We supply bomb disposal equipment to army engineer and police units, who fit their own tools to it.
They need a tracked robot with an arm and gripper, to look at suspect objects and carry them off while the crew stays away.

1. Hold a 7 kg object 1.1 m ahead of the tracks, on ground sloping up to 5°.
2. Grip objects up to 130 mm wide with at least 200 N at each finger, and turn a cap without letting go.
3. Drive at 1.3 m/s on the level and climb a 30° ramp.
4. Measure at most 1,050 mm over the length of the tracks and 660 mm in width, for 700 mm doorways. Weigh at most 90 kg ready to run; four people lift it into a van.
5. Show the operator, on the crews' own control station, the way ahead, the way behind, the gripper, and an overview from at least 700 mm above the ground. The overview camera must fold down by hand.
6. Run two hours of mixed work on the crews' own radio packs: 28.8 V, 10 Ah, 10 A at most, 127 × 112 × 62 mm, 1.4 kg, with an XT30 socket. They change packs outdoors, without tools.
7. One stop button must halt arm and tracks and hold them still, whatever the software does. The pictures must stay on.
8. Take tools on an ISO 9409-1-40-4-M6 flange and accessories on MIL-STD-1913 rails.
9. Work in rain and mud, from −15 to +50 °C.
10. We will order 100 a year, at a works cost of no more than €45,000 each.

The maker is a machining and sheet-metal shop. Tooling may cost €50,000 in all, and two fitters do the final assembly.

The designer's answer:

**Reaching far without tipping**

1. *Arm lengths.* The links are 580 and 395 mm, and the load sits 492 mm ahead of the wrist's pitch axis: 1,467 mm from the shoulder. The shoulder stands 207 mm ahead of the robot's middle, so the load hangs 1,217 mm ahead of the tracks. A turret in the middle would leave 1,010 mm and miss the brief.

2. *Weight at the back.* The load's lever about the front axle is 1.35 m: 7 × 1.35 = 9.5 kg m. I therefore drive the rear wheels. Each gearmotor weighs 3.4 kg, and the axles are 643 mm apart; motors at the front would give up 2 × 3.4 × 0.643 = 4.4 kg m of counterweight. The mast also stands at the rear.

3. *Five axes.* Turret, shoulder, elbow, wrist pitch and wrist roll. A sixth, wrist yaw, would add a drive, a reducer and weight at the worst place. Turret and tracks can aim sideways, so cost decides against it.

**Torque at each joint**

4. *Shoulder.* The load asks 7 × 9.81 × 1.467 = 101 N m. The arm, estimated at 14.5 kg with its centre 0.72 m out, adds 102. A linear actuator could give 203 N m, but its lever vanishes within the 182° swing I want. A 0.6 N m motor through bevel gears (4 to 1) and a strain wave set (160 to 1) gives 0.6 × 640 × 0.67 = 257 N m. A size 25 reducer, good for 140 N m, would be overloaded; the size 32 set is rated at 281 N m average.

5. *Elbow.* The load asks 61 N m and forearm, wrist and gripper about 36: 97 against 140. The motor sits behind the shoulder and drives through a belt in the upper arm. At the elbow it would stand out 124 mm and load the shoulder. The price is that the elbow drive must follow the shoulder's motion.

6. *Turret.* The same motor and a size 25 reducer give 140 N m; a 7° slope asks 203 × sin 7° = 25. Tilt is the harder case: the shoulder's 380 N m peak exceeds the 258 N m that the reducer's bearing takes. A separate crossed roller bearing, good for 1,750 N m at rest, carries it. The reducer's pedestal stands on a 2 mm web, so the two bearings do not fight.

7. *Wrist.* Pitch asks 34 N m for the load and about 9 for the hand; a 70 W motor, belt and size 20 reducer give 56. Roll has 15 N m and a slip ring, so it turns caps endlessly.

8. *One drive can, three times.* Turret, shoulder and elbow share motor, brake, encoder and housing. The turret's is oversized, but 300 alike a year cost less than two designs. Each 0.6 N m brake holds 0.6 × 640 = 384 N m before friction.

9. *Arm structure.* The upper arm is a milled 6061 shell in two halves, 108 mm deep and 88 wide, so that belt and wires are laid before it closes. Away from the bearing openings its 2.8 mm edge walls see about 380,000 / (105 × 246) = 15 MPa at peak. The sections at the openings have yet to be calculated.

**A gripper that keeps its hold**

10. A Tr10 × 2 screw pushes a nut 30 mm, which swings the cranks 60°. The 85 mm links open the fingers 2 × 85 × (sin 57° + sin 3°) = 151 mm. With 1,500 N on the nut, the linkage's worst point gives 247 N a finger, or about 230 after friction. The screw's 4° lead locks itself, so no brake is needed.

**Tracks, hull and packs**

11. *Drive.* On 30° the robot needs 74 × 9.81 × 0.5 = 363 N, plus about 63 for rolling. At a 121 mm pitch radius that is 26 N m a track, against 35 rated. At 120 rpm it runs 1.52 m/s.

12. *Packs.* The track drives draw 18 A each at rated load, so 36 A needs four packs. They hold 1,152 Wh: 576 W on average over two hours. Two packs would allow only 288 W and 20 A. They lie in acetal boxes inside the track loops, behind hinged doors with sprung latches. Inside the hull, each change would open the electronics to rain.

13. *Hull.* Laser-cut 5052 plate, 6.35 mm at the sides, is welded around a folded pan. The axle seats are bored after welding, because heat moves them. A casting would need patterns that 100 a year do not repay.

14. *Wheels and tracks get the moulds.* Eight identical glass-filled nylon halves make four wheels: 800 a year from one mould. The rubber track carries its pull in an aramid ply. Nearly everything else that the shop makes is cut, folded, turned or milled.

**Seeing, stopping and wiring**

15. Five cameras look from nose, tail, mast, wrist and gripper. The mast folds rearward on friction pivots with an index pin.

16. One contact of the stop button drops the motor relay. The other removes a run line that the arm's switches, gate drivers and brakes and the track drivers need. Cameras, computer and radio have their own 12 V supply.

17. A plugged lead runs along the deck to a 16-way slip ring in the turret. From there wires climb through the hollow joints, with plugs between the links, so a link can be taken off without cutting a wire.

**Making**

- Laser and brake: pan, hull plates, trays, turret lid.
- Milling: deck, arm shells, turret and shoulder housings, gripper.
- Turning: hubs, axles, drive cans, spindle.
- Moulding: wheel halves, tracks.
- Bought: motors, reducers, bearings, belts, bevel gears, cameras, computer, radio.
- Reamed in pairs: shoulder hub with upper arm; roll motor plate with wrist housing.

**Assembly**

1. Weld, bore, tap and paint the hull.
2. Fit resistors and trays, then final drives, wheels, battery boxes and tracks. Tension the tracks with the front jack screws.
3. Add mast, wiring, deck, hatch and rails.
4. Bolt on the turret, then the near shoulder and upper arm half. Lay belt and wires, close the arm, and tension the belt from outside.
5. Add forearm, wrist and gripper; plug in, then close cans and covers.

**Check against the brief**

1. 7 kg at 1.1 m: joint torque and reach met (1,217 mm). Standing is estimated to 7° but not shown: the moments of all weights about the line where the tracks touch the ground under the front axle have to be worked out for 5°, then tested. At 10°, steeper than asked, the computer must shorten the reach by 70 mm, which leaves 1,147. Whether ballast is needed stays open until then.
2. Grip: 151 mm met; about 230 N to be tested. Endless roll met.
3. Speed met, 1.52 m/s. Ramp torque met; grip and balance on it to be tested.
4. 914 mm long and 594 wide over the wheel screws: met. Mass is estimated at 74 kg; 10 % more would still be 81. To be weighed. There are four hand grips.
5. Views met, their link to the crews' control station to be tested; the overview lens stands at 786 mm with its camera level. Folded, the mast reaches about 0.5 m behind the tracks.
6. Pack size and tool-free change met; two hours to be tested. So is the limit of 10 A a pack: the tracks' 36 A leave 4 for all else, so the computer must hold the drives back.
7. Stop circuit and brakes are provided; to be tested.
8. Flange and rails met.
9. Seals, gaskets and glands are provided; rain, mud and temperature to be tested.
10. Not costed. The common drive can, five axes and two moulded products serve the aim; tooling is not quoted either. Both have to be priced before release, and a first assembly timed, to show whether two fitters manage 100 a year.

Other trade-offs: the pairs reamed together must be replaced together, and the controller must straighten the wrist before the elbow folds fully.

design.py (build123d, millimetres) builds the pieces and their assembly, and ends with product, the parts list, where each made piece names the folder of its shop programs. Its other words: bodies: what moves as one, the first standing still; joins: how the copies of a body hold; joints: a tree, each at 0 in the pose drawn; stops: copies that meet at the end of a range; loops: pins that close a linkage; couples: gears, screws, belts and cables; order: each copy with the way it comes from, and how far; show: about six seconds of the product at work; yearly: how many are made in a year; spec: the ratings, loads, sizes and flows of such a product; drives: what moves each axis; tools: tool points with their payload; harnesses: wires and cables with their ends, holds and runs, cut to length; tolerances: datums, sizes and fits that matter, by piece. Part 1 of 6:

FILE: design.py
"""Tracked bomb disposal robot: welded hull, two rubber tracks, five-axis arm with gripper, folding camera mast."""

import math
from contextlib import contextmanager

from build123d import *


# ---------------------------------------------------------------- running gear (the robot's front is at -x)
TRACK_PITCH, WHEEL_TEETH, SPAN_TEETH, CLEATS, SPOKES = 19.5, 39, 33, 26, 13
TRACK_Y, TRACK_W = 250, 90
TOOTH_R, BAND_IN_R, BAND_OUT_R, AXLE_Z = 115, 118.6, 124, 135
CORD_T, CORD_W = 1.2, 87  # aramid ply on the pitch line
NOSE_W, NOSE_L = 1.5, 30  # slots that the mould's winding noses leave between the teeth, from each edge
AXLE_X = SPAN_TEETH * TRACK_PITCH / 2
WHEEL_W, WHEEL_HALF_W, WHEEL_FACE_T, SPOKE_RING = 84, 35, 3, (116, 126)
HUB_D, HUB_PCD, HUB_KEYWAY = 76, 62, (8, 15.8)
HUB_IN, HUB_OUT = TRACK_Y - WHEEL_W / 2 + WHEEL_FACE_T, TRACK_Y + WHEEL_W / 2 - WHEEL_FACE_T
GEARMOTOR_Y, GEARMOTOR_PCD, AXLE_HOUSING_D, AXLE_HOUSING_PCD, HOUSING_SEAL_Y = 146, 66, 82, 96, 186.2
IDLER_PILOT, IDLER_PCD, IDLER_SCREW_SEAT, TENSION_FACE = 28, 46, 194.5, 199
IDLER_BEARING_YS, IDLER_NIP = (HUB_IN + 5, HUB_OUT - 13), 0.5  # the stub and the outer seat's shoulder both stop this short
ROLLER_XS, ROLLER_Z, ROLLER_D, BOGIE_HALF_W, BOGIE_T = (-102, 99), 45, 50, 35, 3.04
ROLLER_HALF_W, ROLLER_SHOULDER = 31.5, 22
# The clamp screws stay 67 to 89 from the idler's axis over its whole travel, so that a key reaches them through the wheel's outer windows.
TENSION_SCREWS = [(x, side * y) for x, y in ((-63, 33), (76, 38)) for side in (-1, 1)]
TENSION_SLACK, TENSION_TAKE_UP = 18, 4  # slid back, the idler frees 36 of track; the guide lugs need 28 to cross a wheel's drum
TENSION_HALF, JACK_FACE, JACK_X, JACK_Y, JACK_SCREW_L = (90, 46), 33, 61, 197, 45
JACK_LUG_SCREWS = [(JACK_X, -15), (JACK_X, 15)]

# ---------------------------------------------------------------- hull
HULL_Y, PLATE_T, PAN_T, BEND_R = 190, 6.35, 2.28, 4
HULL_IN = HULL_Y - PLATE_T
TOP_Z, TAIL_Z, DECK_Z, FLOOR_Z = 232, 200, 262, 82
NOSE_X, STEP_X, TAIL_X = -380, 208, 386
BELLY = [(NOSE_X, TOP_Z), (NOSE_X, 210), (-415, 150), (-415, 120), (-378, FLOOR_Z), (120, FLOOR_Z), (142, 106),
         (252, 106), (282, 77), (358, 77), (TAIL_X, 106), (TAIL_X, TAIL_Z)]
DECK_X, DECK_Y, DECK_RIM = (-306, 106), 168, 20
RAMP_YS, RAMP_W, RAMP_L, RAMP_H, DECK_EDGE = (-30, 30), 14, 15, 17, 4  # two sloping ribs ahead of the turret run on from the deck's chamfer
DECK_SCREWS = [(x, y) for x in range(-316, 117, 108) for y in (-176, 176)] + [(x, y) for x in (-316, 116) for y in (-60, 60)]
HATCH_X, HATCH_Y, HATCH_T, HATCH_LEDGE = (-100, 92), 112, 3.04, 15  # over the power board and its fuses
HATCH_SCREWS = [(x, y) for x in (-94, 86) for y in (-100, 0, 100)] + [(-4, y) for y in (-106, 106)]
BREATHER, EARTH_SCREW = (12, 20), (-3, 252)
GASKET_T, GASKET_REBATE = 2, 1.6
BULKHEAD_XS, TRAY_XS, TRAY_T, TRAY_BAR = (-303, -116), (-211, -11), 3.04, (12, 15)
TRAY_Z = FLOOR_Z + PAN_T + TRAY_BAR[1]
TRAY_SCREWS = [(x, y) for x in (-72, 72) for y in (-130, 130)]
POWER_BOARD, POWER_HOLES = (130, 160), [(x, y) for x in (-60, 60) for y in (-75, 0, 75)]
BOARD_T, STANDOFF_H, TIE_MOUNT_H = 1.6, 8, 4
TRACK_DRIVE, COMPUTER, RADIO = (76, 48, 24), (110, 130, 36), (100, 70, 24)  # cases
TRACK_DRIVE_Y, COMPUTER_Y, RADIO_Y = 114, 45, -80
RESISTOR, RESISTOR_AT, RESISTOR_PITCH, RESISTOR_FOOT = (57, 65, 26), (170, 162), 57, 4.5  # inside each hull side
ARM_SOCKET, AERIAL, STOP_BUTTON, MAIN_SWITCH = (190, -60), (246, -100), (262, 40), (262, 110)
TAIL_CAMERA_Z, MAST_GLAND_Y, MAST_GLAND_Z = 172, 42, 245
DECK_TIES, HUMP_TIE_X = {"front": (-50, -8), "rear": (70, -32)}, 165
HUMP_TIES = {"aerial": -145, "left phases": -112, "left feedback": -75, "tail": 0, "mast": 20, "Stop button": 40, "Main switch": 58,
             "right feedback": 75, "right phases": 112}
STRAKE, STRAKE_X, STRAKE_ZS = (120, 12, 10), 195, (132, 192)
RAIL_D, RAIL_WALL, RAIL_Y, RAIL_Z, RAIL_X, POST_T = 28, 2, 215, 326, (-346, 146), 30
POST_SCREW_YS = (112, 132)
GRIP_XS, GRIP_L = (-265, -38), 96

# ---------------------------------------------------------------- battery boxes (z runs outward from the robot's middle)
BOX_X, BOX_Z, BOX_L, BOX_H, LATCH_LUG = -29, 147, 294, 122, 11
DOOR_IN, DOOR_OUT, HINGE_X, DOOR_GROOVE_YS = 286, 295, -142.5, (-49, -27, 0, 27, 49)
LINER_SEAT, LINER_T, SQUEEZE, BAY, LIP_T = 292, 4, 1, (130.5, 56.5, 8), 1.6  # the bay's half sizes and corner
PACK_PAD, PACK_PAD_XS, CATCH_X, LATCH_Z = (24, 40, 5), (-45, 45), 140, 272
CATCH_SLOT_W, CATCH_SLOT_XS, CATCH_TIP_D, LATCH_LUG_Z = 12.8, (-0.8, 1.6), 3, 258  # the slot's two centres from the catch
DOOR_MID, DOOR_SWING = (DOOR_IN + DOOR_OUT) / 2, 168
KNUCKLE_YS = (-52.5, -37.5, 37.5, 52.5)
CHEVRON_X, CHEVRON_PITCH = -112, 91
PACK, PACK_X, PACK_SEAT = (127, 112, 62), 63.7, 222  # BB-2590 size
PACK_GLANDS = {"front": (BOX_X - 31, BOX_Z + 28), "rear": (BOX_X + 31, BOX_Z + 28)}
BOX_FLANGE_T, LIMITER_D = 12, 9  # steel sleeves take the screws' load off the plastic
BOX_SCREWS = [(x, y) for x in (-121, 0, 121) for y in (-38, 38)]
BOGIE_SCREWS = [(x, TRACK_Y + y) for x in (-139.5, 139.5) for y in (-17, 17)]

# ---------------------------------------------------------------- arm axes
TURRET_X, SHOULDER_Z = -207, 459
UPPER_L, FORE_L, ROLL_Z, TIP_X = 580, 395, 7, 552
UPPER_ANGLE, FORE_ANGLE = 60.2, 163.5
TURRET_RANGE, SHOULDER_RANGE, ELBOW_RANGE, PITCH_RANGE, TILT_RANGE = (-175, 175), (-60, 122), (-140, 60), (-116, 84), (-81, 99)
# The controller straightens the wrist before the elbow folds its last few degrees.

# Hollow strain wave units: flange, its thickness, bolt circle and screws; body; depth under and height over the
# seat; bore; output face, its bolt circle and thread; input end, its bolt circle and its place under the seat.
# Their flanges and bolt circles are made to order, to fit inside the links
UNIT_25 = dict(flange=102, t=9, pcd=96, n=12, body=88, depth=27.5, high=23, bore=29, out=76, out_pcd=57, m=5, end=42, end_pcd=35.5, low=33.5)
UNIT_20 = dict(flange=95, t=8, pcd=84, n=8, body=74, depth=25.5, high=19, bore=21, out=62, out_pcd=46, m=4, end=34, end_pcd=27.5, low=31.5)

# ---------------------------------------------------------------- drive can (z runs from the bevel pair's apex)
CAN_D, CAN_FRONT, CAN_END, CAN_BACK, NECK_D = 84, 106, 137, 190, 46
SPIGOT_D, SPIGOT_END, SOCKET_FACE, SOCKET_HALF_W, SPIGOT_SCREW = 36, 40, 66, 24, 59.5
CAP_SEAT_D, CAP_START, CAP_SCREW_Z, CAP_SEAL_Z = 80, 124, 128, 133.5  # the screws stand outside the seal
STATOR_D, STATOR_L, STATOR_Z, WINDING_H, ROTOR_BORE, ROTOR_HUB_Z = 60, 13, 115.5, 4.5, 33, 111.5
BRAKE_Z, BRAKE_H, BRAKE_PCD, SERVO_Z = 140, 14.5, 41, 160
CAN_GLAND_R, SERVO_D, SERVO_PCD, LEAD_R = 34.5, 75, 67, 27
PINION_TEETH, CROWN_TEETH, CROWN_BACK, PINION_PIN_Z = 15, 60, 14, 35

# ---------------------------------------------------------------- turret and shoulder (z outward from the arm's middle)
BASE_D, BASE_TOP, BASE_FOOT, BASE_PCD, BASE_PILOT, BASE_GLAND_Z = 146, 299, (172, 6), 159, 80, 275
SLEW, SLEW_Z, SLEW_NIP, COLLAR_PCD = dict(bore=110, pitch=118, d=126, width=8), 288.5, 0.1, 136  # the turret's crossed roller bearing
BASE_WEB, BASE_WELL_D = (DECK_Z + 1, DECK_Z + 3), 121
TURRET_W, TURRET_BOTTOM, TURRET_TOP, TURRET_CAN_Z, TURRET_BOSS = 108, 301, 400, 358, 28
TURRET_SEAT = TURRET_CAN_Z - CROWN_BACK - UNIT_25["low"]
TURRET_OUTPUT = TURRET_SEAT - UNIT_25["high"]
TURRET_GLANDS = [(y, TURRET_CAN_Z + CAN_GLAND_R) for y in (-18, 0, 18)]
TURRET_LID_T, TURRET_LID_SCREWS = 1.52, [(x, y) for x in (-45, 45) for y in (-30, 30)]
RING_PLATE_Z, RING_PLATE_SCREWS, TURRET_GUIDE_Z = 369.5, [(-39, -11), (-39, 11)], (281, 314)
TURRET_RING = dict(d=22, length=52, flange=38, t=2.5, pcd=30, rotor=10, out=12)  # capsule slip ring
SHOULDER_D, SHOULDER_IN, SHOULDER_OUT, FOOT_W, FOOT_DROP = 128, 46, 97, 84, 99
FOOT_BOLTS, FOOT_DOWELS, FOOT_WAY = [(x, y) for x in (-33, 33) for y in (68, 90)], [(-16, 91), (16, 91)], 71
GEAR_CAP_D, GEAR_CAP_SEAT, GEAR_CAP_FLANGE, GEAR_CAP_OUT, SHOULDER_CAN_Y, CAP_BEARING_Z = 90, 106.5, 110, 151, 127, 139
SPLINE_D, SPLINE_PCD, SPLINE_SEAT, FLEX_FACE, FLEX_PCD = 110, 100, 86.8, 63, 40  # size 32 cup set
ROLLER_RING_Z, RING_IN_PCD, RING_OUT_PCD = 47, 65, 105  # crossed roller bearing 55 x 120 x 15
TRUNNION_FLOAT = 0.8  # between the far bearing and the trunnion's collar: the crossed roller bearing alone locates the arm
CAP_BEARING_SEAT, SHIM_T, END_FLOAT = 19.02, 0.5, 0.05  # the bearing slides in the cap, whose shim is picked to leave this float
HUB_BEARING_SEAT, PILOT_BEARING_Z = 21.02, 65  # the two 6801 bearings come on their shafts, and slide into the shoulder hub

# ---------------------------------------------------------------- upper arm and forearm (x along the link, z toward -y)
UPPER_R, UPPER_HALF_W, UPPER_FLOOR, WALL = 54, 44, 39, 2.5
UPPER_SCREWS = [(x, y) for x in (90, 225, 360, 495) for y in (-45, 45)]
UPPER_DOWELS, UPPER_TIES = [(157, 45), (427, -45)], (130, 270, 410, 550)
PANEL_HALF_W, PANEL_SLANT, BELT_PORTS = 25, 34, [(x, -14.5) for x in (106, 235, 385)]  # the belt's tension is gauged through the ports
PANELS = [(99, 191), (232, 299), (337, 408), (446, 493)]  # their ends on the front edge
REST_PAD, REST_PAD_AT = (36, 32, 4), (202, UPPER_R, 20)
ELBOW_SEAT, ELBOW_GUIDE_L = 25, 86
WRIST_GUIDE_L, WRIST_GUIDE_FLANGE, WRIST_GUIDE_PILOT = 77, (56, 3), 22
ELBOW_OUTPUT = ELBOW_SEAT + UNIT_25["high"]
PULLEY_W, BELT_W, ELBOW_TEETH, ELBOW_BELT_TEETH = 12, 9, 32, 265
TENSIONER_PIVOT, TENSIONER_L, TENSIONER_ANGLE = (455, 40), 50, -29.3
BELT_ROLLER_D, BELT_ROLLER_Z, BELT_BACK = 30, (-21, -8), 1.2  # the belt's back lies this far outside its cords
JACK_POST_X, JACK_POST_D, BELT_JACK_Z, BELT_JACK_L = 22, 12, -10, 20  # a set screw in the arm's front edge pushes this post
FORE_R, FORE_IN, FORE_OUT, COVER_RIM, COVER_TOP = (48, 53), 46, 106, 111, 125
FORE_MID = (FORE_IN + FORE_OUT) / 2
TOP_RAIL_XS, TOP_RAIL_Y, SIDE_RAIL = (142, 242), -57, (309, 9)
RAIL_PADS, PAD_SCREWS = [(x - 31, x + 31, TOP_RAIL_Y) for x in TOP_RAIL_XS], [(x, -51.5) for x in TOP_RAIL_XS]
COVER_SCREWS = [(-42, 0), (150, 44.5)] + [(x, s * y) for x, y in ((10, 42), (340, 47)) for s in (-1, 1)]
ACCESSORY_RAIL_L, ACCESSORY_RAIL_H, ACCESSORY_SCREWS = 60, 14, (-15, 15)
PORTS, CAMERA_SOCKET = [(57, -51), (312, -56)], (360, -56)
LANYARD_EYE, LANYARD_EYE_T = (0, 20), 0.8  # from its port
BUFFER_XS = (134, 263, 376)
PITCH_SEAT, PITCH_MOTOR_X, PITCH_PLATE_Z, PITCH_BOARD_X, FORE_FLOOR = 61, 235.2, 88, 108, 56
PITCH_PLATE_SCREWS = [(x, y) for x in (205, 275) for y in (-39, 39)]
PITCH_TEETH, PITCH_BELT_TEETH, WIRE_POST = (15, 60), 145, (318, 0)
ENCODER_RING, READER_ANGLE, READER_POST_H, READER_END, READER_SCREWS = (34, 4), 163, 15, 44, [(39.5, -5), (39.5, 5)]

# ---------------------------------------------------------------- wrist and gripper (x forward from the pitch axis, z up)
WRIST_R, WRIST_HALF_W, WRIST_SPLIT, WRIST_FLOOR, WRIST_FRONT, WRIST_TOP = 48, 44, -36, 35, 146, 57
LOUVRE_ZS, WRIST_RAIL_X = (31, 19.5, 8, -3.5), 42
WRIST_RIBS = [(WRIST_RAIL_X + x, 50.5) for x in ACCESSORY_SCREWS] + [(40, -35)]
WRIST_LID_SCREWS = [*WRIST_RIBS, (138.5, 30), (138.5, -18), (-40.5, 0)]
WRIST_BOARD, WRIST_BOARD_AT, WRIST_BOARD_HOLES = (50, 53), (61, 3), [(-21, 22.3), (21, -22.3), (21, 22.3), (-21, -22.3)]
ROLL_TEETH, ROLL_MOTOR_ANGLE, ROLL_PLATE_X, ROLL_GEAR_X = (18, 40), 139.5, 90, 107
NEEDLE_SEAT = 11.98  # R7
ROLL_PLATE_SCREWS, ROLL_PLATE_DOWELS = ([(ROLL_PLATE_X + 4, y) for y in ys] for ys in ((0, 22), (-22, 11)))
PULL_DOWEL_HOLE = 4.01  # in the housing's wall, opened after it is reamed with the plate, so that the dowels can be drawn
ROLL_HEXES, GRIP_HEX = (7, 19), 5  # across the flats that carry the gears
ROLL_GEAR_W, ROLL_GEAR_HUB_D = 10, 28  # its hub bears on the rear bearing's inner ring, so that the circlip takes a pull on the hand
NOSE_D, NOSE_END, NOSE_PCD, ROLL_BEARING_XS = 62, 160, 53, (118, 148)
ROLL_HEX_END = ROLL_BEARING_XS[0] + 0.5  # inside the rear bearing, clear of the gear
FLANGE_D, FLANGE_PCD, FLANGE_DOWEL_DEPTH, FLANGE_X = 50, 40, 9, 200  # ISO 9409-1-40-4-M6
SPINDLE_PORT_X = 176  # the wires in the spindle are potted through this port
CASE_X, CASE_HALF_W, CASE_Z, CHIN_END, CHIN_TOP = (212, 268), 37, (-72, 25), 324, -33.5
GRIP_TEETH, GRIP_GEAR_X, GRIP_BEARING_X, GRIP_MOTOR_X, GRIP_LEAD, CASE_FLOOR = (25, 27), 213, 223, 229, 2, 262
GRIP_MOTOR_Z = -sum(GRIP_TEETH)
RETAINER_T, RETAINER_PCD, GRIP_SHIM_T = 1.52, 36, 0.3
GRIP_CLIP_X = GRIP_BEARING_X + 12 + GRIP_SHIM_T
GREASE_PORTS = [(216.5, 0), (262, 0)]  # over the gears and over the nut
CHIN_PORTS = [(275, -49), (313, -57)]  # the wires of camera and lamp are staked through them
BACK_SCREWS = [(y, z) for y in (-31.5, 31.5) for z in (19, GRIP_MOTOR_Z)]
CHIN_SCREWS = [(y, z) for y in (-30, 30) for z in (-39, -65)]
PALM_SCREWS = [(y, z) for y in (-23, 23) for z in (-14, 14)]
EYE_Y, EYE_L, HAND_WAY_Y = 23, 22, 21
PALM_END, PALM_HALF_W, PALM_HALF_H = 333, 46, 22
CRANK_PIVOT, LINK_PIVOT, LINK_L, LINK_T, LINK_ANGLE, FORK_ANGLE = (293, 36), (323, 15), 85, 6, -3, -117
NUT_X, NUT_PIN_Y, NUT_TRAVEL = 278, 10, 30
ROD_D, ROD_X, NUT_THREAD, GRIP_THREAD = 15, (239, 283.5), (239, 259), (242, 281)  # Tr10 x 2, ISO 2904
WIPER, WIPER_FACE = (21, 3), 271.5

# ---------------------------------------------------------------- cameras and mast
CAMERA_HALF_L, CAMERA_W, CAMERA_H, CAMERA_END_T, LENS_Z = 62, 76, (78, 91), 9, 45
CAMERA_SCREWS, CAMERA_WAY = [(x, y) for x in (-19, 7) for y in (-10.5, 10.5)], (-6, 0)
HEAD_CAMERA_H, HEAD_SETBACK = 80, 10  # the mast's camera stands further back on its screws
HEAD_CAMERA_SCREWS, HEAD_CAMERA_WAY = [(x + HEAD_SETBACK, y) for x, y in CAMERA_SCREWS], (CAMERA_WAY[0] + HEAD_SETBACK, 0)
WRIST_CAMERA_AT, WRIST_CAMERA_TILT, CLAMP_TOP, CLAMP_SCREWS = (47.5, 0, 110), 12, 91, [(37, -9), (37, 9)]
PEDESTAL_X, PEDESTAL_GLAND_Z = (-29, 14), -11
FOLD_X, FOLD_Z, FOLD_HALF_W, LOCK_R, STOP_R, HORN_T = 421, 277, 60, 23, 10.5, 24
HORN_Y, HORN_SCREW_XS = FOLD_HALF_W + 0.5 + HORN_T / 2, (313, 348)
PIVOT_L, DISC_SPRING = 30, dict(inside=10.2, outside=20, t=1.1, free=1.55, fitted=1.25)  # DIN 2093 A20, about 1350 N as fitted
MAST_X, SLEEVE_D, SLEEVE_Z, MAST_D, MAST_Z, COLLAR_D = 457, 46, (229, 394), 38, (330, 586), 43
SLEEVE_WALL, MAST_WALL, TUBE_WALL, GUIDE_DS, COLLAR_SCREW_Z, PAN_SET_Z = 3.9, 3, 1.5, (26, 19), 577, 610.5
MAST_CLAMP_SCREWS = [(65.5, -8), (65.5, 12)]
HEAD_HALF_W, HEAD_Z, HEAD_SPLIT, TILT_Z, HEAD_TILT = 29, (614, 716), -23, 692, 9
HEAD_LID_SCREWS = [(s * x, z) for s in (-1, 1) for x, z in ((24.5, 658), (24, 711))]
SERVO_CASE_PCD, SERVO_OUT_PCD, SERVO_OUT, SERVO_H, SLIP_RING = 35, 21, 6.5, 28, (28, 12)
PAN_SEAT, TILT_SEAT = HEAD_Z[0] + 6, HEAD_HALF_W - 5.5
SADDLE_Z, HEAD_CAMERA_X, CHEEK_SCREW_XS = (39, 49), -3, (-20, 20)
SERVO_OUT_D, SERVO_SEAL = 27, (29.5, 2)  # groove for a greased 1.5 O-ring on each servo's output
TRUNNION_D, TRUNNION_END = 12, -HEAD_HALF_W - 8
HEAD_PORT_Z, BEZEL_PORT_Z = 653, 12  # head and camera are leak tested through these
PLUG_TAB, DRAIN_D = (30, 12), 3

CLEARANCE = {2.5: 2.9, 3: 3.4, 4: 4.5, 5: 5.5, 6: 6.6, 8: 9}
COUNTERBORE = {2.5: 5.2, 3: 6.2, 4: 7.8, 5: 9.5, 6: 11, 8: 14}
SLIP, BOND = 0.04, 0.06  # off a shaft that slides in, and off one that is bonded in
TIGHT, SNUG = 0.01, 0.008  # on a bearing seat, and on a miniature bearing's
PIN_HOLE = {2: 1.99, 3: 2.99, 4: 3.98, 5: 4.98, 6: 5.98}  # reamed under size where nothing else keeps an m6 pin in
DOWEL_DEPTH, DOWEL_SLOT_W, DOWEL_SLOT_ROOM = 9, 6.03, 0.5  # blind seats for a pair of 6 dowels; the second is a slot with this room each way
INSERTS = {3: (4, 6), 5: (6, 10)}  # brass thread inserts for plastic: hole, length

X, Y, Z, ORIGIN = Vector(1, 0, 0), Vector(0, 1, 0), Vector(0, 0, 1), Vector(0, 0, 0)
CENTRE = [(0, 0)]
SKETCH_PLANES = {"x": (Plane.YZ, X), "y": (Plane.XZ, Y), "z": (Plane.XY, Z)}


# ================================================================ sketches and features
def polar(r, angle, about=(0, 0)):
    return about[0] + r * math.cos(math.radians(angle)), about[1] + r * math.sin(math.radians(angle))


def ring(pcd, n, start=0, about=(0, 0)):
    """The points of a bolt circle."""
    return [polar(pcd / 2, start + 360 * k / n, about) for k in range(n)]


def discs(d, points=CENTRE):
    with BuildSketch() as sketch:
        with Locations(*points):
            Circle(d / 2)
    return sketch.sketch


def rect(x0, x1, y0, y1, r=0):
    return outline([(x0, y0), (x1, y0), (x1, y1), (x0, y1)], r)


def hexagon(across_flats):
    return outline(ring(across_flats / math.cos(math.pi / 6), 6))


def slot(a, b, width):
    """A bar with round ends, from centre a to centre b."""
    with BuildSketch() as sketch:
        with Locations(((a[0] + b[0]) / 2, (a[1] + b[1]) / 2)):
            SlotCenterToCenter(math.dist(a, b), width, rotation=math.degrees(math.atan2(b[1] - a[1], b[0] - a[0])))
    return sketch.sketch


def dowel_slot(first, second):
    """Takes the second dowel of a pair, and points at the first."""
    angle = math.degrees(math.atan2(second[1] - first[1], second[0] - first[0]))
    return slot(polar(-DOWEL_SLOT_ROOM, angle, second), polar(DOWEL_SLOT_ROOM, angle, second), DOWEL_SLOT_W)


def curved_slot(r, start, span, width):
    with BuildSketch() as sketch:
        SlotArc(Edge.make_circle(r, start_angle=start, end_angle=start + span), width)
    return sketch.sketch


def outline(points, r=0):
    """A polygon with rounded corners; a point's third number is its own radius."""
    area = sum(a[0] * b[1] - a[1] * b[0] for a, b in zip(points, points[1:] + points[:1]))
    corners = [(Vector(p[:2]), p[2] if len(p) > 2 else r) for p in (points if area > 0 else points[::-1])]
    with BuildSketch() as sketch:
        Polygon(*[at for at, _ in corners], align=None)
        for radius in sorted({radius for _, radius in corners if radius}):
            fillet([v for v in sketch.vertices() if any(own == radius and (Vector(v) - at).length < 1e-4 for at, own in corners)], radius)
    return sketch.sketch


def blended(shape, r, hollow=True):
    """The sketch with its hollow corners rounded, or else its outer ones."""
    face, corners = shape.face(), []
    for corner in face.outer_wire().vertices():
        at = Vector(corner)
        ways = [(e % t) * (1 - 2 * t) for e in face.outer_wire().edges() for t in (0, 1) if (e @ t - at).length < 1e-4]
        if (between := ways[0] + ways[1]).length > 0.05 and face.is_inside(at + between.normalized() * 0.05) != hollow:
            corners.append(corner)
    return Sketch([face.fillet_2d(r, corners)])


def tapered_link(length, r0, r1):
    """Two round ends and the tangents between them."""
    lean = 90 + math.degrees(math.asin((r1 - r0) / length))
    with BuildSketch() as sketch:
        with BuildLine():
            near = ThreePointArc(polar(r0, lean), (-r0, 0), polar(r0, -lean))
            far = ThreePointArc(polar(r1, -lean, (length, 0)), (length + r1, 0), polar(r1, lean, (length, 0)))
            Line(near @ 1, far @ 0)
            Line(far @ 1, near @ 0)
        make_face()
    return sketch.sketch


def laid(sketch, level, axis="z"):
    """The sketch across an axis. Its coordinates are (y, z) across x, (x, z) across y and (x, y) across z."""
    plane, way = SKETCH_PLANES[axis]
    return Pos(way * level) * plane.location * sketch


def pad(sketch, start, end, axis="z", mode=Mode.ADD):
    extrude(laid(sketch, min(start, end), axis), amount=abs(end - start), dir=SKETCH_PLANES[axis][1], mode=mode)


def pocket(sketch, start, end, axis="z"):
    pad(sketch, start, end, axis, Mode.SUBTRACT)


def holes(points, d, start, end, axis="z"):
    pocket(discs(d, points), start, end, axis)


def counterbores(points, m, face, seat, end, axis="z"):
    """Holes for cap screws whose heads sink from face to seat."""
    holes(points, COUNTERBORE[m], face, seat, axis)
    holes(points, CLEARANCE[m], seat, end, axis)


def bore(d, mouth, floor, axis="z", points=CENTRE, lead=0.5):
    """A seat with a lead-in chamfer at its mouth."""
    holes(points, d, mouth, floor, axis)
    plane, way = SKETCH_PLANES[axis]
    with Locations(*[Plane(plane.from_local_coords(p) + way * mouth, z_dir=way * (floor - mouth)).location for p in points]):
        Cone(d / 2 + lead, d / 2, lead, align=(Align.CENTER, Align.CENTER, Align.MIN), mode=Mode.SUBTRACT)


def turned(start, outside, inside=(), edge=0.4):
    """A stepped body about z. Each step is (diameter, z at which it ends); outer corners are chamfered, except beside edges of 0.8 or less."""
    def side(steps):
        levels = [start] + [z for _, z in steps]
        return [(d / 2, z) for (d, _), span in zip(steps, zip(levels, levels[1:])) for z in span]

    corners = [Vector(p) for p in side(outside) + side(inside or [(0, outside[-1][1])])[::-1]]
    points = []
    for before, at, after in zip(corners[-1:] + corners, corners, corners[1:] + corners[:1]):
        shortest = min((at - before).length, (after - at).length)
        size = min(edge, 0.4 * shortest)
        outer = at.X > 0 and edge and shortest > 0.8 and (at - before).cross(after - at).Z > 0
        points += [at + (p - at).normalized() * size for p in (before, after)] if outer else [at]
    spun([(p.X, p.Y) for p in points])


def spun(points, mode=Mode.ADD):
    """A half section of (radius, z) points, revolved about z."""
    revolve(laid(outline(points), 0, "y"), Axis.Z, mode=mode)


def rim(part, axis, level):
    """The outer edges of the flat faces at that level."""
    return [e for face in part.faces().filter_by(axis).filter_by_position(axis, level - 0.01, level + 0.01) for e in face.outer_wire().edges()]


def keyseat(d, width, depth, start, end):
    """A closed DIN 6885 seat on a shaft's +x side."""
    pocket(slot((0, start + width / 2), (0, end - width / 2), width), d / 2 - depth, d / 2 + 1, "x")


def involute_flank(pitch_r, r, shift, backlash):
    """Half the angle of a module 1, 20 degree tooth at radius r."""
    pressure = math.radians(20)
    here = math.acos(min(1, pitch_r * math.cos(pressure) / r))
    thickness = math.pi / 2 + 2 * shift * math.tan(pressure) - backlash
    return thickness / (2 * pitch_r) + math.tan(pressure) - pressure - math.tan(here) + here


def spur(teeth, backlash=0.08):
    """A module 1 spur gear with a tooth on +x."""
    r, step = teeth / 2, 360 / teeth
    root, foot = r - 1.25, max(r * math.cos(math.radians(20)), r - 1)
    with BuildSketch() as sketch:
        with BuildLine():
            for k in range(teeth):
                def at(radius, side, tooth=k):
                    return polar(radius, tooth * step + side * math.degrees(involute_flank(r, radius, 0, backlash)))

                for side in (-1, 1):
                    Line(at(root, side), at(foot, side))
                    ThreePointArc(at(foot, side), at(r + 0.1, side), at(r + 1, side))
                Line(at(r + 1, -1), at(r + 1, 1))
                Line(at(root, 1), at(root, -1, k + 1))
        make_face()
    return sketch.sketch


def belt_line(wheels, out=0):
    """The way of a belt, anticlockwise round wheels of (x, y, pitch radius); a negative radius presses on its back."""
    wheels = [(Vector(x, y), r + out) for x, y, r in wheels]
    runs = []
    for (a, ra), (b, rb) in zip(wheels, wheels[1:] + wheels[:1]):
        side = (b - a).normalized().rotate(Axis.Z, -math.degrees(math.acos((ra - rb) / (b - a).length)))
        runs.append(Edge.make_line(a + side * ra, b + side * rb))
    return [e for run, following in zip(runs, runs[1:] + runs[:1]) for e in (run, Edge.make_tangent_arc(run @ 1, run % 1, following @ 0))]


def belt_stations(wheels, count, phase=0.5):
    """Evenly spaced places on a belt's pitch line: x along it, y inward."""
    edges, places = belt_line(wheels), []
    step = sum(e.length for e in edges) / count
    s = phase * step
    for edge in edges:
        while s < edge.length and len(places) < count:
            places.append(Plane(edge @ (s / edge.length), edge % (s / edge.length), Z))
            s += step
        s -= edge.length
    return places


def toothed_band(wheels, count, back, tooth):
    """A belt's side view; tooth is half a tooth's outline, from its root to its tip."""
    shape = [(-u, v) for u, v in tooth] + tooth[::-1]
    inside = [place.from_local_coords(p) for place in belt_stations(wheels, count) for p in shape]
    return Sketch([Face(Wire(belt_line(wheels, back)), [Wire.make_polygon(inside)])])


def folded(points, t):
    """The section of a bent sheet whose outside runs through points, with the metal on their left."""
    path = [Vector(p) for p in points]
    ways = [(b - a).normalized() for a, b in zip(path, path[1:])]
    outside, inside = [], []
    for at, before, after in zip(path, ways[:1] + ways, ways + ways[-1:]):
        turn = before.cross(after).Z
        inner = at + Z.cross(before + after) * (t / (1 + before.dot(after)))
        radii = (0, 0) if abs(turn) < 1e-6 else (BEND_R + t, BEND_R) if turn > 0 else (BEND_R, BEND_R + t)
        outside.append((at.X, at.Y, radii[0]))
        inside.append((inner.X, inner.Y, radii[1]))
    return outline(outside + inside[::-1])


def frame(at, z, x=None):
    return Plane(origin=Vector(at), x_dir=x, z_dir=z).location


# ================================================================ the links' places
TURRET = Pos(TURRET_X, 0, 0)
SHOULDER = {side: frame((TURRET_X, 0, SHOULDER_Z), Y * side, X) for side in (-1, 1)}
UPPER = SHOULDER[-1] * Rot(0, 0, UPPER_ANGLE)
FORE = UPPER * Pos(UPPER_L, 0, 0) * Rot(0, 0, FORE_ANGLE - UPPER_ANGLE)
WRIST = Pos((FORE * Pos(FORE_L, 0, 0)).position) * Rot(0, 0, 180)
HAND = WRIST * Pos(0, 0, ROLL_Z)
CAMERA_ON_WRIST = Pos(WRIST_CAMERA_AT) * Rot(0, WRIST_CAMERA_TILT, 0)
HEAD = Pos(MAST_X, 0, 0) * Rot(0, 0, 180)
TILT = HEAD * Pos(0, 0, TILT_Z) * Rot(0, HEAD_TILT, 0)
HEAD_CAMERA = TILT * Pos(HEAD_CAMERA_X - HEAD_SETBACK, 0, SADDLE_Z[1])
READER = Pos(FORE_L, 0, 0) * Rot(0, 0, READER_ANGLE)
ROLL_MOTOR_AT = polar(sum(ROLL_TEETH) / 2, ROLL_MOTOR_ANGLE, (0, ROLL_Z))
NOSE_CAMERA = frame((BELLY[2][0], 0, (BELLY[2][1] + BELLY[3][1]) / 2), -X, Y)  # level: it sees the ground from 80 ahead of the tracks
TRACK_WHEELS = [(x, 0, WHEEL_TEETH * TRACK_PITCH / math.tau) for x in (AXLE_X, -AXLE_X)]
ELBOW_WHEELS = [(0, 0, ELBOW_TEETH * 5 / math.tau), (UPPER_L, 0, ELBOW_TEETH * 5 / math.tau),
                (*polar(TENSIONER_L, TENSIONER_ANGLE, TENSIONER_PIVOT), -BELT_ROLLER_D / 2 - BELT_BACK)]
JACK_POST = polar(JACK_POST_X, TENSIONER_ANGLE, TENSIONER_PIVOT)
PITCH_WHEELS = [(x, 0, teeth * 3 / math.tau) for x, teeth in zip((PITCH_MOTOR_X, FORE_L), PITCH_TEETH)]


# ================================================================ outer shapes
def hull_profile():
    return outline([BELLY[0], *[(x, z, 6) for x, z in BELLY[1:-1]], BELLY[-1], (STEP_X + 18, TAIL_Z, 6), (STEP_X, TOP_Z)])


def shoulder_profile(down):
    return blended(discs(SHOULDER_D) + outline([(-FOOT_W / 2, 0), (FOOT_W / 2, 0), (FOOT_W / 2, down * FOOT_DROP, 4), (-FOOT_W / 2, down * FOOT_DROP, 4)]), 10)


def wrist_profile():
    body = outline([(-10, 0), (-28, 33), (-8, WRIST_TOP, 6), (71, WRIST_TOP, 6), (80, WRIST_R, 10), (134, WRIST_R, 8), (WRIST_FRONT, 40, 6),
                    (WRIST_FRONT, -27, 6), polar(WRIST_R, -81.5)])
    return blended(body + discs(2 * WRIST_R), 10)


def camera_section(height):
    return rect(-CAMERA_W / 2, CAMERA_W / 2, 0, height, 14)


def upper_arm_skin(side):
    """One half of the upper arm, with its sunk panels."""
    with BuildPart() as skin:
        pad(slot((0, 0), (UPPER_L, 0), 2 * UPPER_R), 0, side * UPPER_HALF_W)
        chamfer(rim(skin, Axis.Z, side * UPPER_HALF_W), 4)
        for start, end in PANELS:
            first, last = PANEL_SLANT * (start != PANELS[0][0]), PANEL_SLANT * (end != PANELS[-1][1])
            panel = outline([(start, PANEL_HALF_W), (end, PANEL_HALF_W), (end + last, -PANEL_HALF_W), (start + first, -PANEL_HALF_W)], 3.5)
            pocket(panel, side * (UPPER_HALF_W - 3), side * UPPER_HALF_W)
    return skin.part


def forearm_profile(pads):
    """With pads of (from x, to x, y) on its top."""
    return blended(tapered_link(FORE_L, *FORE_R) + [outline([(a - 20, y + 20), (a, y), (b, y), (b + 20, y + 20)]) for a, b, y in pads], 6.5)


def forearm_skin():
    """The forearm's body, with the pads for rails and sockets on its top."""
    with BuildPart() as skin:
        pad(tapered_link(FORE_L, *FORE_R), FORE_IN, FORE_MID - 12)
        pad(forearm_profile(RAIL_PADS + [(44, 70, PORTS[0][1]), (299, 372, PORTS[1][1])]), FORE_MID - 12, FORE_OUT)
    return skin.part


def cover_band():
    return outline([(168, -47), (229, -47), (281, 48), (220, 48)], 4)


def cover_panel():
    return outline([(36, -11), (184, -11), (202, 21), (36, 21)], 5)


def forearm_cover_skin():
    """A rim, a raised belt case with a sunk panel, a ribbed diagonal band and a boss over the wrist axis."""
    with BuildPart() as skin:
        pad(forearm_profile(RAIL_PADS), FORE_OUT, COVER_RIM)
        chamfer(rim(skin, Axis.Z, COVER_RIM), 2)
        band = cover_band()
        pad(blended(slot((7, 2), (FORE_L, 2), 67) + band, 3.5), COVER_RIM, COVER_TOP)
        chamfer(rim(skin, Axis.Z, COVER_TOP), 3)
        pocket(cover_panel(), COVER_TOP - 3, COVER_TOP)
        pad(Sketch([Face(band.wire().offset_2d(-3.5))]), COVER_TOP, COVER_TOP + 2)
        for x in (183, 198.5, 214):
            pocket(slot((x - 5.5, -57), (x + 57.5, 58), 5), COVER_TOP, COVER_TOP + 2)
        pad(discs(44, [(FORE_L, 0)]), COVER_TOP, COVER_TOP + 6)
        chamfer(rim(skin, Axis.Z, COVER_TOP + 6), 3)
    return skin.part


def wrist_skin():
    with BuildPart() as skin:
        pad(wrist_profile(), -WRIST_HALF_W, WRIST_HALF_W, "y")
        chamfer(rim(skin, Axis.Y, -WRIST_HALF_W) + rim(skin, Axis.Y, WRIST_HALF_W), 3)
        for side in (-1, 1):
            for k, z in enumerate(LOUVRE_ZS):
                pocket(slot((52 + 2 * k, z), (96 + 2 * k, z), 5), side * (WRIST_HALF_W - 2.5), side * WRIST_HALF_W, "y")
    return skin.part


def camera_skin():
    """Flat below, rising to a hood at the front, with two flutes on each side."""
    with BuildPart() as skin:
        loft([laid(camera_section(CAMERA_H[0]), -CAMERA_HALF_L, "x"), laid(camera_section(CAMERA_H[1]), 5, "x")], ruled=True)
        pad(camera_section(CAMERA_H[1]), 5, CAMERA_HALF_L, "x")
        for side in (-1, 1):
            for z in (30, 62):
                pocket(slot((2, z), (48, z), 13), side * (CAMERA_W / 2 - 1.5), side * CAMERA_W / 2, "y")
    return skin.part


def head_camera_skin():
    """A straight box with three fine grooves at the front of each side."""
    with BuildPart() as skin:
        pad(camera_section(HEAD_CAMERA_H), -CAMERA_HALF_L, CAMERA_HALF_L, "x")
        for side in (-1, 1):
            for z in (26, 40, 54):
                pocket(slot((22, z), (54, z), 3.5), side * (CAMERA_W / 2 - 0.8), side * CAMERA_W / 2, "y")
    return skin.part


# ================================================================ hull
def make_hull_side():
    """Its outer face is on top. The final drive's seat is bored after welding, with a lead-in for the O-ring."""
    with BuildPart() as side:
        pad(hull_profile(), 0, PLATE_T)
        bore(AXLE_HOUSING_D, PLATE_T, 0, points=[(AXLE_X, AXLE_Z)], lead=1)
        holes(ring(AXLE_HOUSING_PCD, 6, 0, (AXLE_X, AXLE_Z)), 5, 0, PLATE_T)
        holes([(x - AXLE_X, AXLE_Z + y) for x, y in TENSION_SCREWS + JACK_LUG_SCREWS], 6, 0, PLATE_T)
        holes([(BOX_X + x, BOX_Z + y) for x, y in BOX_SCREWS], 6, 0, PLATE_T)
        holes(PACK_GLANDS.values(), 12, 0, PLATE_T)  # pack leads
        holes(ring(RESISTOR_PITCH, 2, 90, RESISTOR_AT), 4, 0, PLATE_T)  # the strakes are welded over these
    return side.part


def make_far_hull_side():
    with BuildPart() as side:
        add(make_hull_side())
        mirror(about=Plane.XY.offset(PLATE_T / 2), mode=Mode.REPLACE)
    return side.part


def make_belly_pan():
    with BuildPart() as pan:
        pad(folded(BELLY, PAN_T), -HULL_IN, HULL_IN, "y")
        holes([(0, TAIL_CAMERA_Z)], 16.4, TAIL_X - PAN_T, TAIL_X, "x")
        holes([(MAST_GLAND_Y, TAIL_CAMERA_Z)], 8.4, TAIL_X - PAN_T, TAIL_X, "x")
        with Locations(NOSE_CAMERA):
            Hole(8.2, 2 * PAN_T)
    return pan.part


def make_top_plate():
    with BuildPart() as plate:
        pad(rect(NOSE_X + PAN_T, STEP_X, -HULL_IN, HULL_IN), 0, PLATE_T)
        pocket(rect(-296, -126, -160, 160, 10) + rect(-106, 100, -160, 160, 10), 0, PLATE_T)  # hatches
        holes(DECK_SCREWS, 5, 0, PLATE_T)
        holes([(x, s * y) for x in (RAIL_X[0] - POST_T / 2, RAIL_X[1] + POST_T / 2) for y in POST_SCREW_YS for s in (-1, 1)], 6, 0, PLATE_T)
        holes([ARM_SOCKET], 16, 0, PLATE_T)
    return plate.part


def make_step_plate():
    with BuildPart() as plate:
        pad(rect(-HULL_IN, HULL_IN, TAIL_Z, TOP_Z - PLATE_T), 0, PLATE_T)
    return plate.part


def make_tail_plate():
    with BuildPart() as plate:
        pad(rect(STEP_X - PLATE_T, TAIL_X - PAN_T, -HULL_IN, HULL_IN), 0, PLATE_T)
        holes([AERIAL, STOP_BUTTON, MAIN_SWITCH], 16, 0, PLATE_T)
        holes([(x, y) for x in HORN_SCREW_XS for y in (-HORN_Y, HORN_Y)], 6, 0, PLATE_T)
    return plate.part


def make_bulkhead():
    with BuildPart() as wall:
        pad(outline([(-HULL_IN, TOP_Z - PLATE_T), (-HULL_IN, 165), (-150, 165, 10), (-120, 190, 20), (120, 190, 20), (150, 165, 10),
                     (HULL_IN, 165), (HULL_IN, TOP_Z - PLATE_T)]), 0, PLATE_T)
    return wall.part


def make_tray_bar():
    with BuildPart() as bar:
        Box(TRAY_BAR[0], 300, TRAY_BAR[1])
        holes([(0, y) for _, y in TRAY_SCREWS[:2]], 4, TRAY_BAR[1] / 2 - 11, TRAY_BAR[1] / 2)
    return bar.part


def make_strake():
    with BuildPart() as bar:
        Box(*STRAKE)
    return bar.part

def case_ears(size, y=0):
    """Where the screws of a bought electronics case stand."""
    return [(a * (size[0] / 2 + 5), y + b * (size[1] / 2 - 6)) for a in (-1, 1) for b in (-1, 1)]


def tray(tapped, windows):
    with BuildPart() as plate:
        pad(rect(-80, 80, -145, 145, 8), 0, TRAY_T)
        holes(TRAY_SCREWS, CLEARANCE[4], 0, TRAY_T)
        holes(tapped, 3, 0, TRAY_T)
        pocket(windows, 0, TRAY_T)
    return plate.part


def make_computer_tray():
    return tray(case_ears(COMPUTER, COMPUTER_Y) + case_ears(RADIO, RADIO_Y), rect(-50, 50, -40, -25, 6) + rect(-50, 50, 116, 134, 6))


def make_power_tray():
    drivers = case_ears(TRACK_DRIVE, TRACK_DRIVE_Y) + case_ears(TRACK_DRIVE, -TRACK_DRIVE_Y)
    return tray(POWER_HOLES + drivers, rect(-48, 48, -68, 68, 10))


def deck_outline(out, r):
    return rect(DECK_X[0] - out, DECK_X[1] + out, -DECK_Y - out, DECK_Y + out, r)


def hatch_outline(out, r=10):
    return rect(HATCH_X[0] - out, HATCH_X[1] + out, -HATCH_Y - out, HATCH_Y + out, r)


def deck_ramps():
    with BuildPart() as ramps:
        toe, wall, top = DECK_X[0] - RAMP_L, DECK_X[0], DECK_Z - DECK_EDGE
        plan = rect(wall, wall + 2, -DECK_Y / 2, DECK_Y / 2) + [rect(toe, wall, y - RAMP_W / 2, y + RAMP_W / 2) for y in RAMP_YS]
        pad(blended(plan, 10), TOP_Z, top)
        pocket(outline([(toe, top - RAMP_H), (wall, top), (toe, top)]), -DECK_Y, DECK_Y, "y")
    return ramps.part


def make_deck():
    with BuildPart() as deck:
        pad(deck_outline(DECK_RIM, 12), TOP_Z, TOP_Z + 5)
        pad(deck_outline(0, 16), TOP_Z, DECK_Z)
        chamfer(rim(deck, Axis.Z, DECK_Z), DECK_EDGE)
        add(deck_ramps())
        pocket(deck_outline(3, 16), TOP_Z, TOP_Z + GASKET_REBATE)
        turret_pad, seat = discs(BASE_FOOT[0] + 2, [(TURRET_X, 0)]), DECK_Z - HATCH_T
        for x0, x1, y0 in ((DECK_X[0] + 4, TURRET_X - 2, 2), (TURRET_X + 2, HATCH_X[0] - 4, 2), (HATCH_X[0], DECK_X[1] - 4, HATCH_Y + 4)):  # bays between ribs
            for side in (-1, 1):
                pocket(milled(rect(x0, x1, y0 * side, (DECK_Y - 4) * side) - turret_pad, 8.5), TOP_Z, DECK_Z - 3)
        pocket(rect(HATCH_X[0], DECK_X[1] - 4, -HATCH_Y, HATCH_Y, 10), TOP_Z, seat - 11)
        pocket(hatch_outline(0), seat, DECK_Z)
        pocket(hatch_outline(5.5 - HATCH_LEDGE, 15.5), seat - GASKET_REBATE, DECK_Z)
        pocket(hatch_outline(-HATCH_LEDGE), TOP_Z, DECK_Z)
        holes(HATCH_SCREWS, 4, seat, seat - 9.2)
        holes([EARTH_SCREW], 4, -DECK_Y, 4 - DECK_Y, "y")
        holes([(TURRET_X, 0)], BASE_PCD - 17, TOP_Z, DECK_Z - 8)
        bore(BASE_PILOT, DECK_Z, DECK_Z - 4.5, points=[(TURRET_X, 0)])
        holes(ring(BASE_PCD, 8, 22.5, (TURRET_X, 0)), 6, DECK_Z, DECK_Z - 18)
        holes(DECK_SCREWS, CLEARANCE[5], TOP_Z, TOP_Z + 5)
    return deck.part


def make_service_hatch():
    with BuildPart() as lid:
        pad(hatch_outline(-0.5), 0, HATCH_T)
        holes(HATCH_SCREWS, CLEARANCE[4], 0, HATCH_T)
        holes([BREATHER], 12, 0, HATCH_T)
    return lid.part


def make_hatch_gasket():
    with BuildPart() as gasket:
        pad(hatch_outline(4.5 - HATCH_LEDGE, 14.5) - hatch_outline(0.5 - HATCH_LEDGE, 10.5), 0, GASKET_T)
    return gasket.part


def make_deck_gasket():
    with BuildPart() as gasket:
        pad(deck_outline(2, 15) - deck_outline(-4, 9), 0, GASKET_T)
    return gasket.part


def make_rail():
    with BuildPart() as tube:
        pad(discs(RAIL_D) - discs(RAIL_D - 2 * RAIL_WALL), *RAIL_X, "x")
    return tube.part


def make_rail_grip():
    with BuildPart() as sleeve:
        pad(discs(RAIL_D + 3) - discs(RAIL_D), 0, GRIP_L, "x")
    return sleeve.part


def make_left_post():
    """Leans outward from its toe; its spigot enters the rail."""
    with BuildPart() as post:
        leg = outline([(100, TOP_Z), (178, TOP_Z), (RAIL_Y + 9, RAIL_Z - 5), (RAIL_Y - 9, RAIL_Z + 5), (148, TOP_Z + 9, 8), (100, TOP_Z + 9, 3)])
        pad(blended(leg + discs(RAIL_D, [(RAIL_Y, RAIL_Z)]), 8), -POST_T, 0, "x")
        pad(outline([(-POST_T, TOP_Z), (0, TOP_Z), (0, RAIL_Z + RAIL_D / 2 + 0.5), (-POST_T, RAIL_Z + RAIL_D / 2 + 0.5, 18)]), 0, 250, "y", Mode.INTERSECT)
        pocket(outline([(163, TOP_Z + 12), (178, TOP_Z + 12), (208, RAIL_Z - 22), (198, RAIL_Z - 22)], 4), -14, 0, "x")
        pad(discs(RAIL_D - 2 * RAIL_WALL - 0.2, [(RAIL_Y, RAIL_Z)]), 0, 20, "x")
        chamfer(rim(post, Axis.X, 20), 1)
        holes([(-POST_T / 2, y) for y in POST_SCREW_YS], CLEARANCE[6], TOP_Z, TOP_Z + 9)
    return post.part


def make_right_post():
    with BuildPart() as post:
        add(make_left_post())
        mirror(about=Plane.XZ, mode=Mode.REPLACE)
    return post.part


# ================================================================ running gear
def make_track_cord():
    """Carries the pull, so that the teeth keep their pitch: 660 N stretch it by 0.03 %. In the mould it is stretched over a nose in every tooth gap."""
    with BuildPart() as ply:
        pad(Sketch([Face(Wire(belt_line(TRACK_WHEELS, CORD_T / 2)), [Wire(belt_line(TRACK_WHEELS, -CORD_T / 2))])]), -TRACK_W / 2, CORD_W - TRACK_W / 2)
    return ply.part


def make_track():
    with BuildPart() as track:
        teeth = WHEEL_TEETH + 2 * SPAN_TEETH
        pitch_r = TRACK_WHEELS[0][2]
        root, tip, back, tread = (pitch_r - r for r in (BAND_IN_R, TOOTH_R, BAND_OUT_R, AXLE_Z))
        pad(toothed_band(TRACK_WHEELS, teeth, -back, [(7, root), (5.5, tip)]), -TRACK_W / 2, TRACK_W / 2)
        cleat = outline([(-6, back + 1), (6, back + 1), (3, tread), (-3, tread)])
        pad(Sketch([place.location * cleat.face() for place in belt_stations(TRACK_WHEELS, CLEATS, 0.82)]), -TRACK_W / 2, TRACK_W / 2)
        lug = outline([(-5, tip - 1), (5, tip - 1), (3, tip + 9), (-3, tip + 9)])  # guide lugs
        pad(Sketch([place.location * lug.face() for place in belt_stations(TRACK_WHEELS, teeth)[::3]]), -5, 5)
        nose = rect(-NOSE_W / 2, NOSE_W / 2, 0, root + 0.5)
        noses = Sketch([place.location * nose.face() for place in belt_stations(TRACK_WHEELS, teeth, 0)])
        for side in (-1, 1):  # the upper noses step over the ply's edge, and hold it down on the mould's floor
            pocket(noses, side * (TRACK_W / 2 - NOSE_L), side * TRACK_W / 2)
        add(make_track_cord(), mode=Mode.SUBTRACT)
    return track.part


def make_wheel_half():
    with BuildPart() as wheel:
        drum, tip, draft = TOOTH_R - 0.1, BAND_IN_R - 0.1, 0.35
        face, deep = WHEEL_FACE_T, WHEEL_HALF_W
        pad(discs(2 * drum), 0, face)
        half = 180 / SPOKES
        window = outline([polar(48, 5.4 - half), polar(102, 2.5 - half), polar(102, half - 2.5), polar(48, half - 5.4)], 4)
        pocket(Sketch([Rot(0, 0, 90 + half + 2 * half * k) * window.face() for k in range(SPOKES)]), 0, face)
        pad(discs(SPOKE_RING[1]) - discs(SPOKE_RING[0]), 0, face)
        for inner, outer in ((drum - 3.5, drum), (HUB_D / 2 + 0.1, HUB_D / 2 + 3.6)):
            spun([(inner, face), (outer, face), (outer - draft, deep), (inner + draft, deep)])
        for inner, outer, width, count in ((HUB_D / 2 + 2, drum - 2, 3, SPOKES), (drum - 2, tip, 3.6, WHEEL_TEETH)):
            foot = rect(inner, outer, -width / 2, width / 2)
            top = rect(inner, outer - draft, draft - width / 2, width / 2 - draft)
            rib = loft([laid(foot, 0), laid(foot, face), laid(top, deep)], ruled=True, mode=Mode.PRIVATE)
            with PolarLocations(0, count, 90):
                add(rib)
        holes(CENTRE, 52, 0, face)
        holes(ring(HUB_PCD, 6, 90), CLEARANCE[5], 0, face)
    return wheel.part


def wheel_hub(waist, inside):
    with BuildPart() as hub:
        turned(HUB_IN, [(HUB_D, HUB_IN + 9), (waist, HUB_OUT - 9), (HUB_D, HUB_OUT)], inside)
        for start in (HUB_IN, HUB_OUT - 9):
            holes(ring(HUB_PCD, 6, 90), 5, start, start + 9)
    return hub.part


def make_drive_hub():
    with BuildPart() as hub:
        add(wheel_hub(44, [(25, HUB_OUT)]))
        pocket(rect(0, HUB_KEYWAY[1], -HUB_KEYWAY[0] / 2, HUB_KEYWAY[0] / 2), HUB_IN, HUB_OUT)  # keyway, DIN 6885
    return hub.part


def make_idler_hub():
    """A shoulder and a circlip locate the inboard bearing; the outboard one is pressed in until its inner ring meets the spacer."""
    inboard, outboard = IDLER_BEARING_YS
    return wheel_hub(54, [(47 - TIGHT, inboard - 1.85), (49.5, inboard), (47 - TIGHT, inboard + 12), (42, outboard - IDLER_NIP), (47 - TIGHT, HUB_OUT)])


def make_idler_spacer():
    """Carries the axle screw's force from one inner ring to the other. Its collar keeps it in line while the wheel is off."""
    with BuildPart() as spacer:
        start, end = IDLER_BEARING_YS[0] + 12, IDLER_BEARING_YS[1]
        turned(start, [(31, (start + end) / 2 - 2), (41, (start + end) / 2 + 2), (31, end)], [(25.4, end)])
    return spacer.part


def make_hub_cap():
    with BuildPart() as cap:
        pad(discs(HUB_D) - discs(33), 0, PAN_T)
        holes(ring(HUB_PCD, 6, 90), CLEARANCE[5], 0, PAN_T)
    return cap.part


def make_drive_axle():
    with BuildPart() as axle:
        turned(120, [(20 - SLIP, GEARMOTOR_Y), (25 + TIGHT, 148.7), (23.9, 150), (25 + TIGHT, 196), (30, HUB_IN), (25 - SLIP, HUB_OUT - 0.3)])
        keyseat(20, 6, 3.5, 123, 143)
        keyseat(25, 8, 4, 230, 270)
        holes(CENTRE, 8, HUB_OUT, HUB_OUT - 20)
    return axle.part


def make_axle_housing():
    with BuildPart() as housing:
        spigot = AXLE_HOUSING_D - SLIP
        turned(GEARMOTOR_Y, [(spigot, HOUSING_SEAL_Y - 1.7), (78.1, HOUSING_SEAL_Y + 1.7), (spigot, HULL_Y), (108, 198), (56, 204)],
               [(47 - TIGHT, 162), (42, 184), (47 - TIGHT, 204)])
        counterbores(ring(GEARMOTOR_PCD, 4, 45), 5, 198, 162, GEARMOTOR_Y)
        holes(ring(GEARMOTOR_PCD, 4), 13, GEARMOTOR_Y, 180)
        holes(ring(AXLE_HOUSING_PCD, 6), CLEARANCE[5], HULL_Y, 198)
    return housing.part


def make_idler_axle():
    """A stub whose flange is bolted to the tension block: a 90 N m landing adds 1.3 kN to a screw. The inner rings, whose load stands still, slide on."""
    with BuildPart() as axle:
        end = IDLER_BEARING_YS[1] + 12 - IDLER_NIP
        turned(TENSION_FACE - 6, [(IDLER_PILOT - SLIP, TENSION_FACE), (60, 204.5), (31, IDLER_BEARING_YS[0]), (25 - TIGHT, end)], [(15, 255), (0, end)])
        holes(ring(IDLER_PCD, 6), 5, TENSION_FACE, HUB_IN)
        holes(CENTRE, 8, HUB_OUT, HUB_OUT - 21)
    return axle.part


def make_tension_block():
    with BuildPart() as block:
        end, edge = TENSION_HALF
        half = [(-45, 20), (-end, 20), (-end, edge - 4), (0, edge - 4), (JACK_FACE, edge), (end, edge), (end, 28), (JACK_FACE, 28)]  # its rear fork passes the jack lug
        pad(outline(half + [(x, -y) for x, y in half[::-1]], 8.5), HULL_Y, TENSION_FACE)
        bore(IDLER_PILOT, TENSION_FACE, HULL_Y)
        holes(ring(IDLER_PCD, 6), 10.5, HULL_Y, IDLER_SCREW_SEAT)
        holes(ring(IDLER_PCD, 6), CLEARANCE[5], HULL_Y, TENSION_FACE)
        for x, y in TENSION_SCREWS:
            pocket(slot((x - TENSION_SLACK, y), (x + TENSION_TAKE_UP, y), CLEARANCE[6]), HULL_Y, TENSION_FACE)
    return block.part


def make_jack_lug():
    with BuildPart() as lug:
        pad(rect(JACK_X - 8, JACK_X + 8, -23, 23, 3), HULL_Y, 204)
        counterbores(JACK_LUG_SCREWS, 6, 204, 199, HULL_Y)
        holes([(0, JACK_Y)], 8, JACK_X - 8, JACK_X + 8, "x")
    return lug.part


BOGIE_TOP = BOX_Z - BOX_H / 2
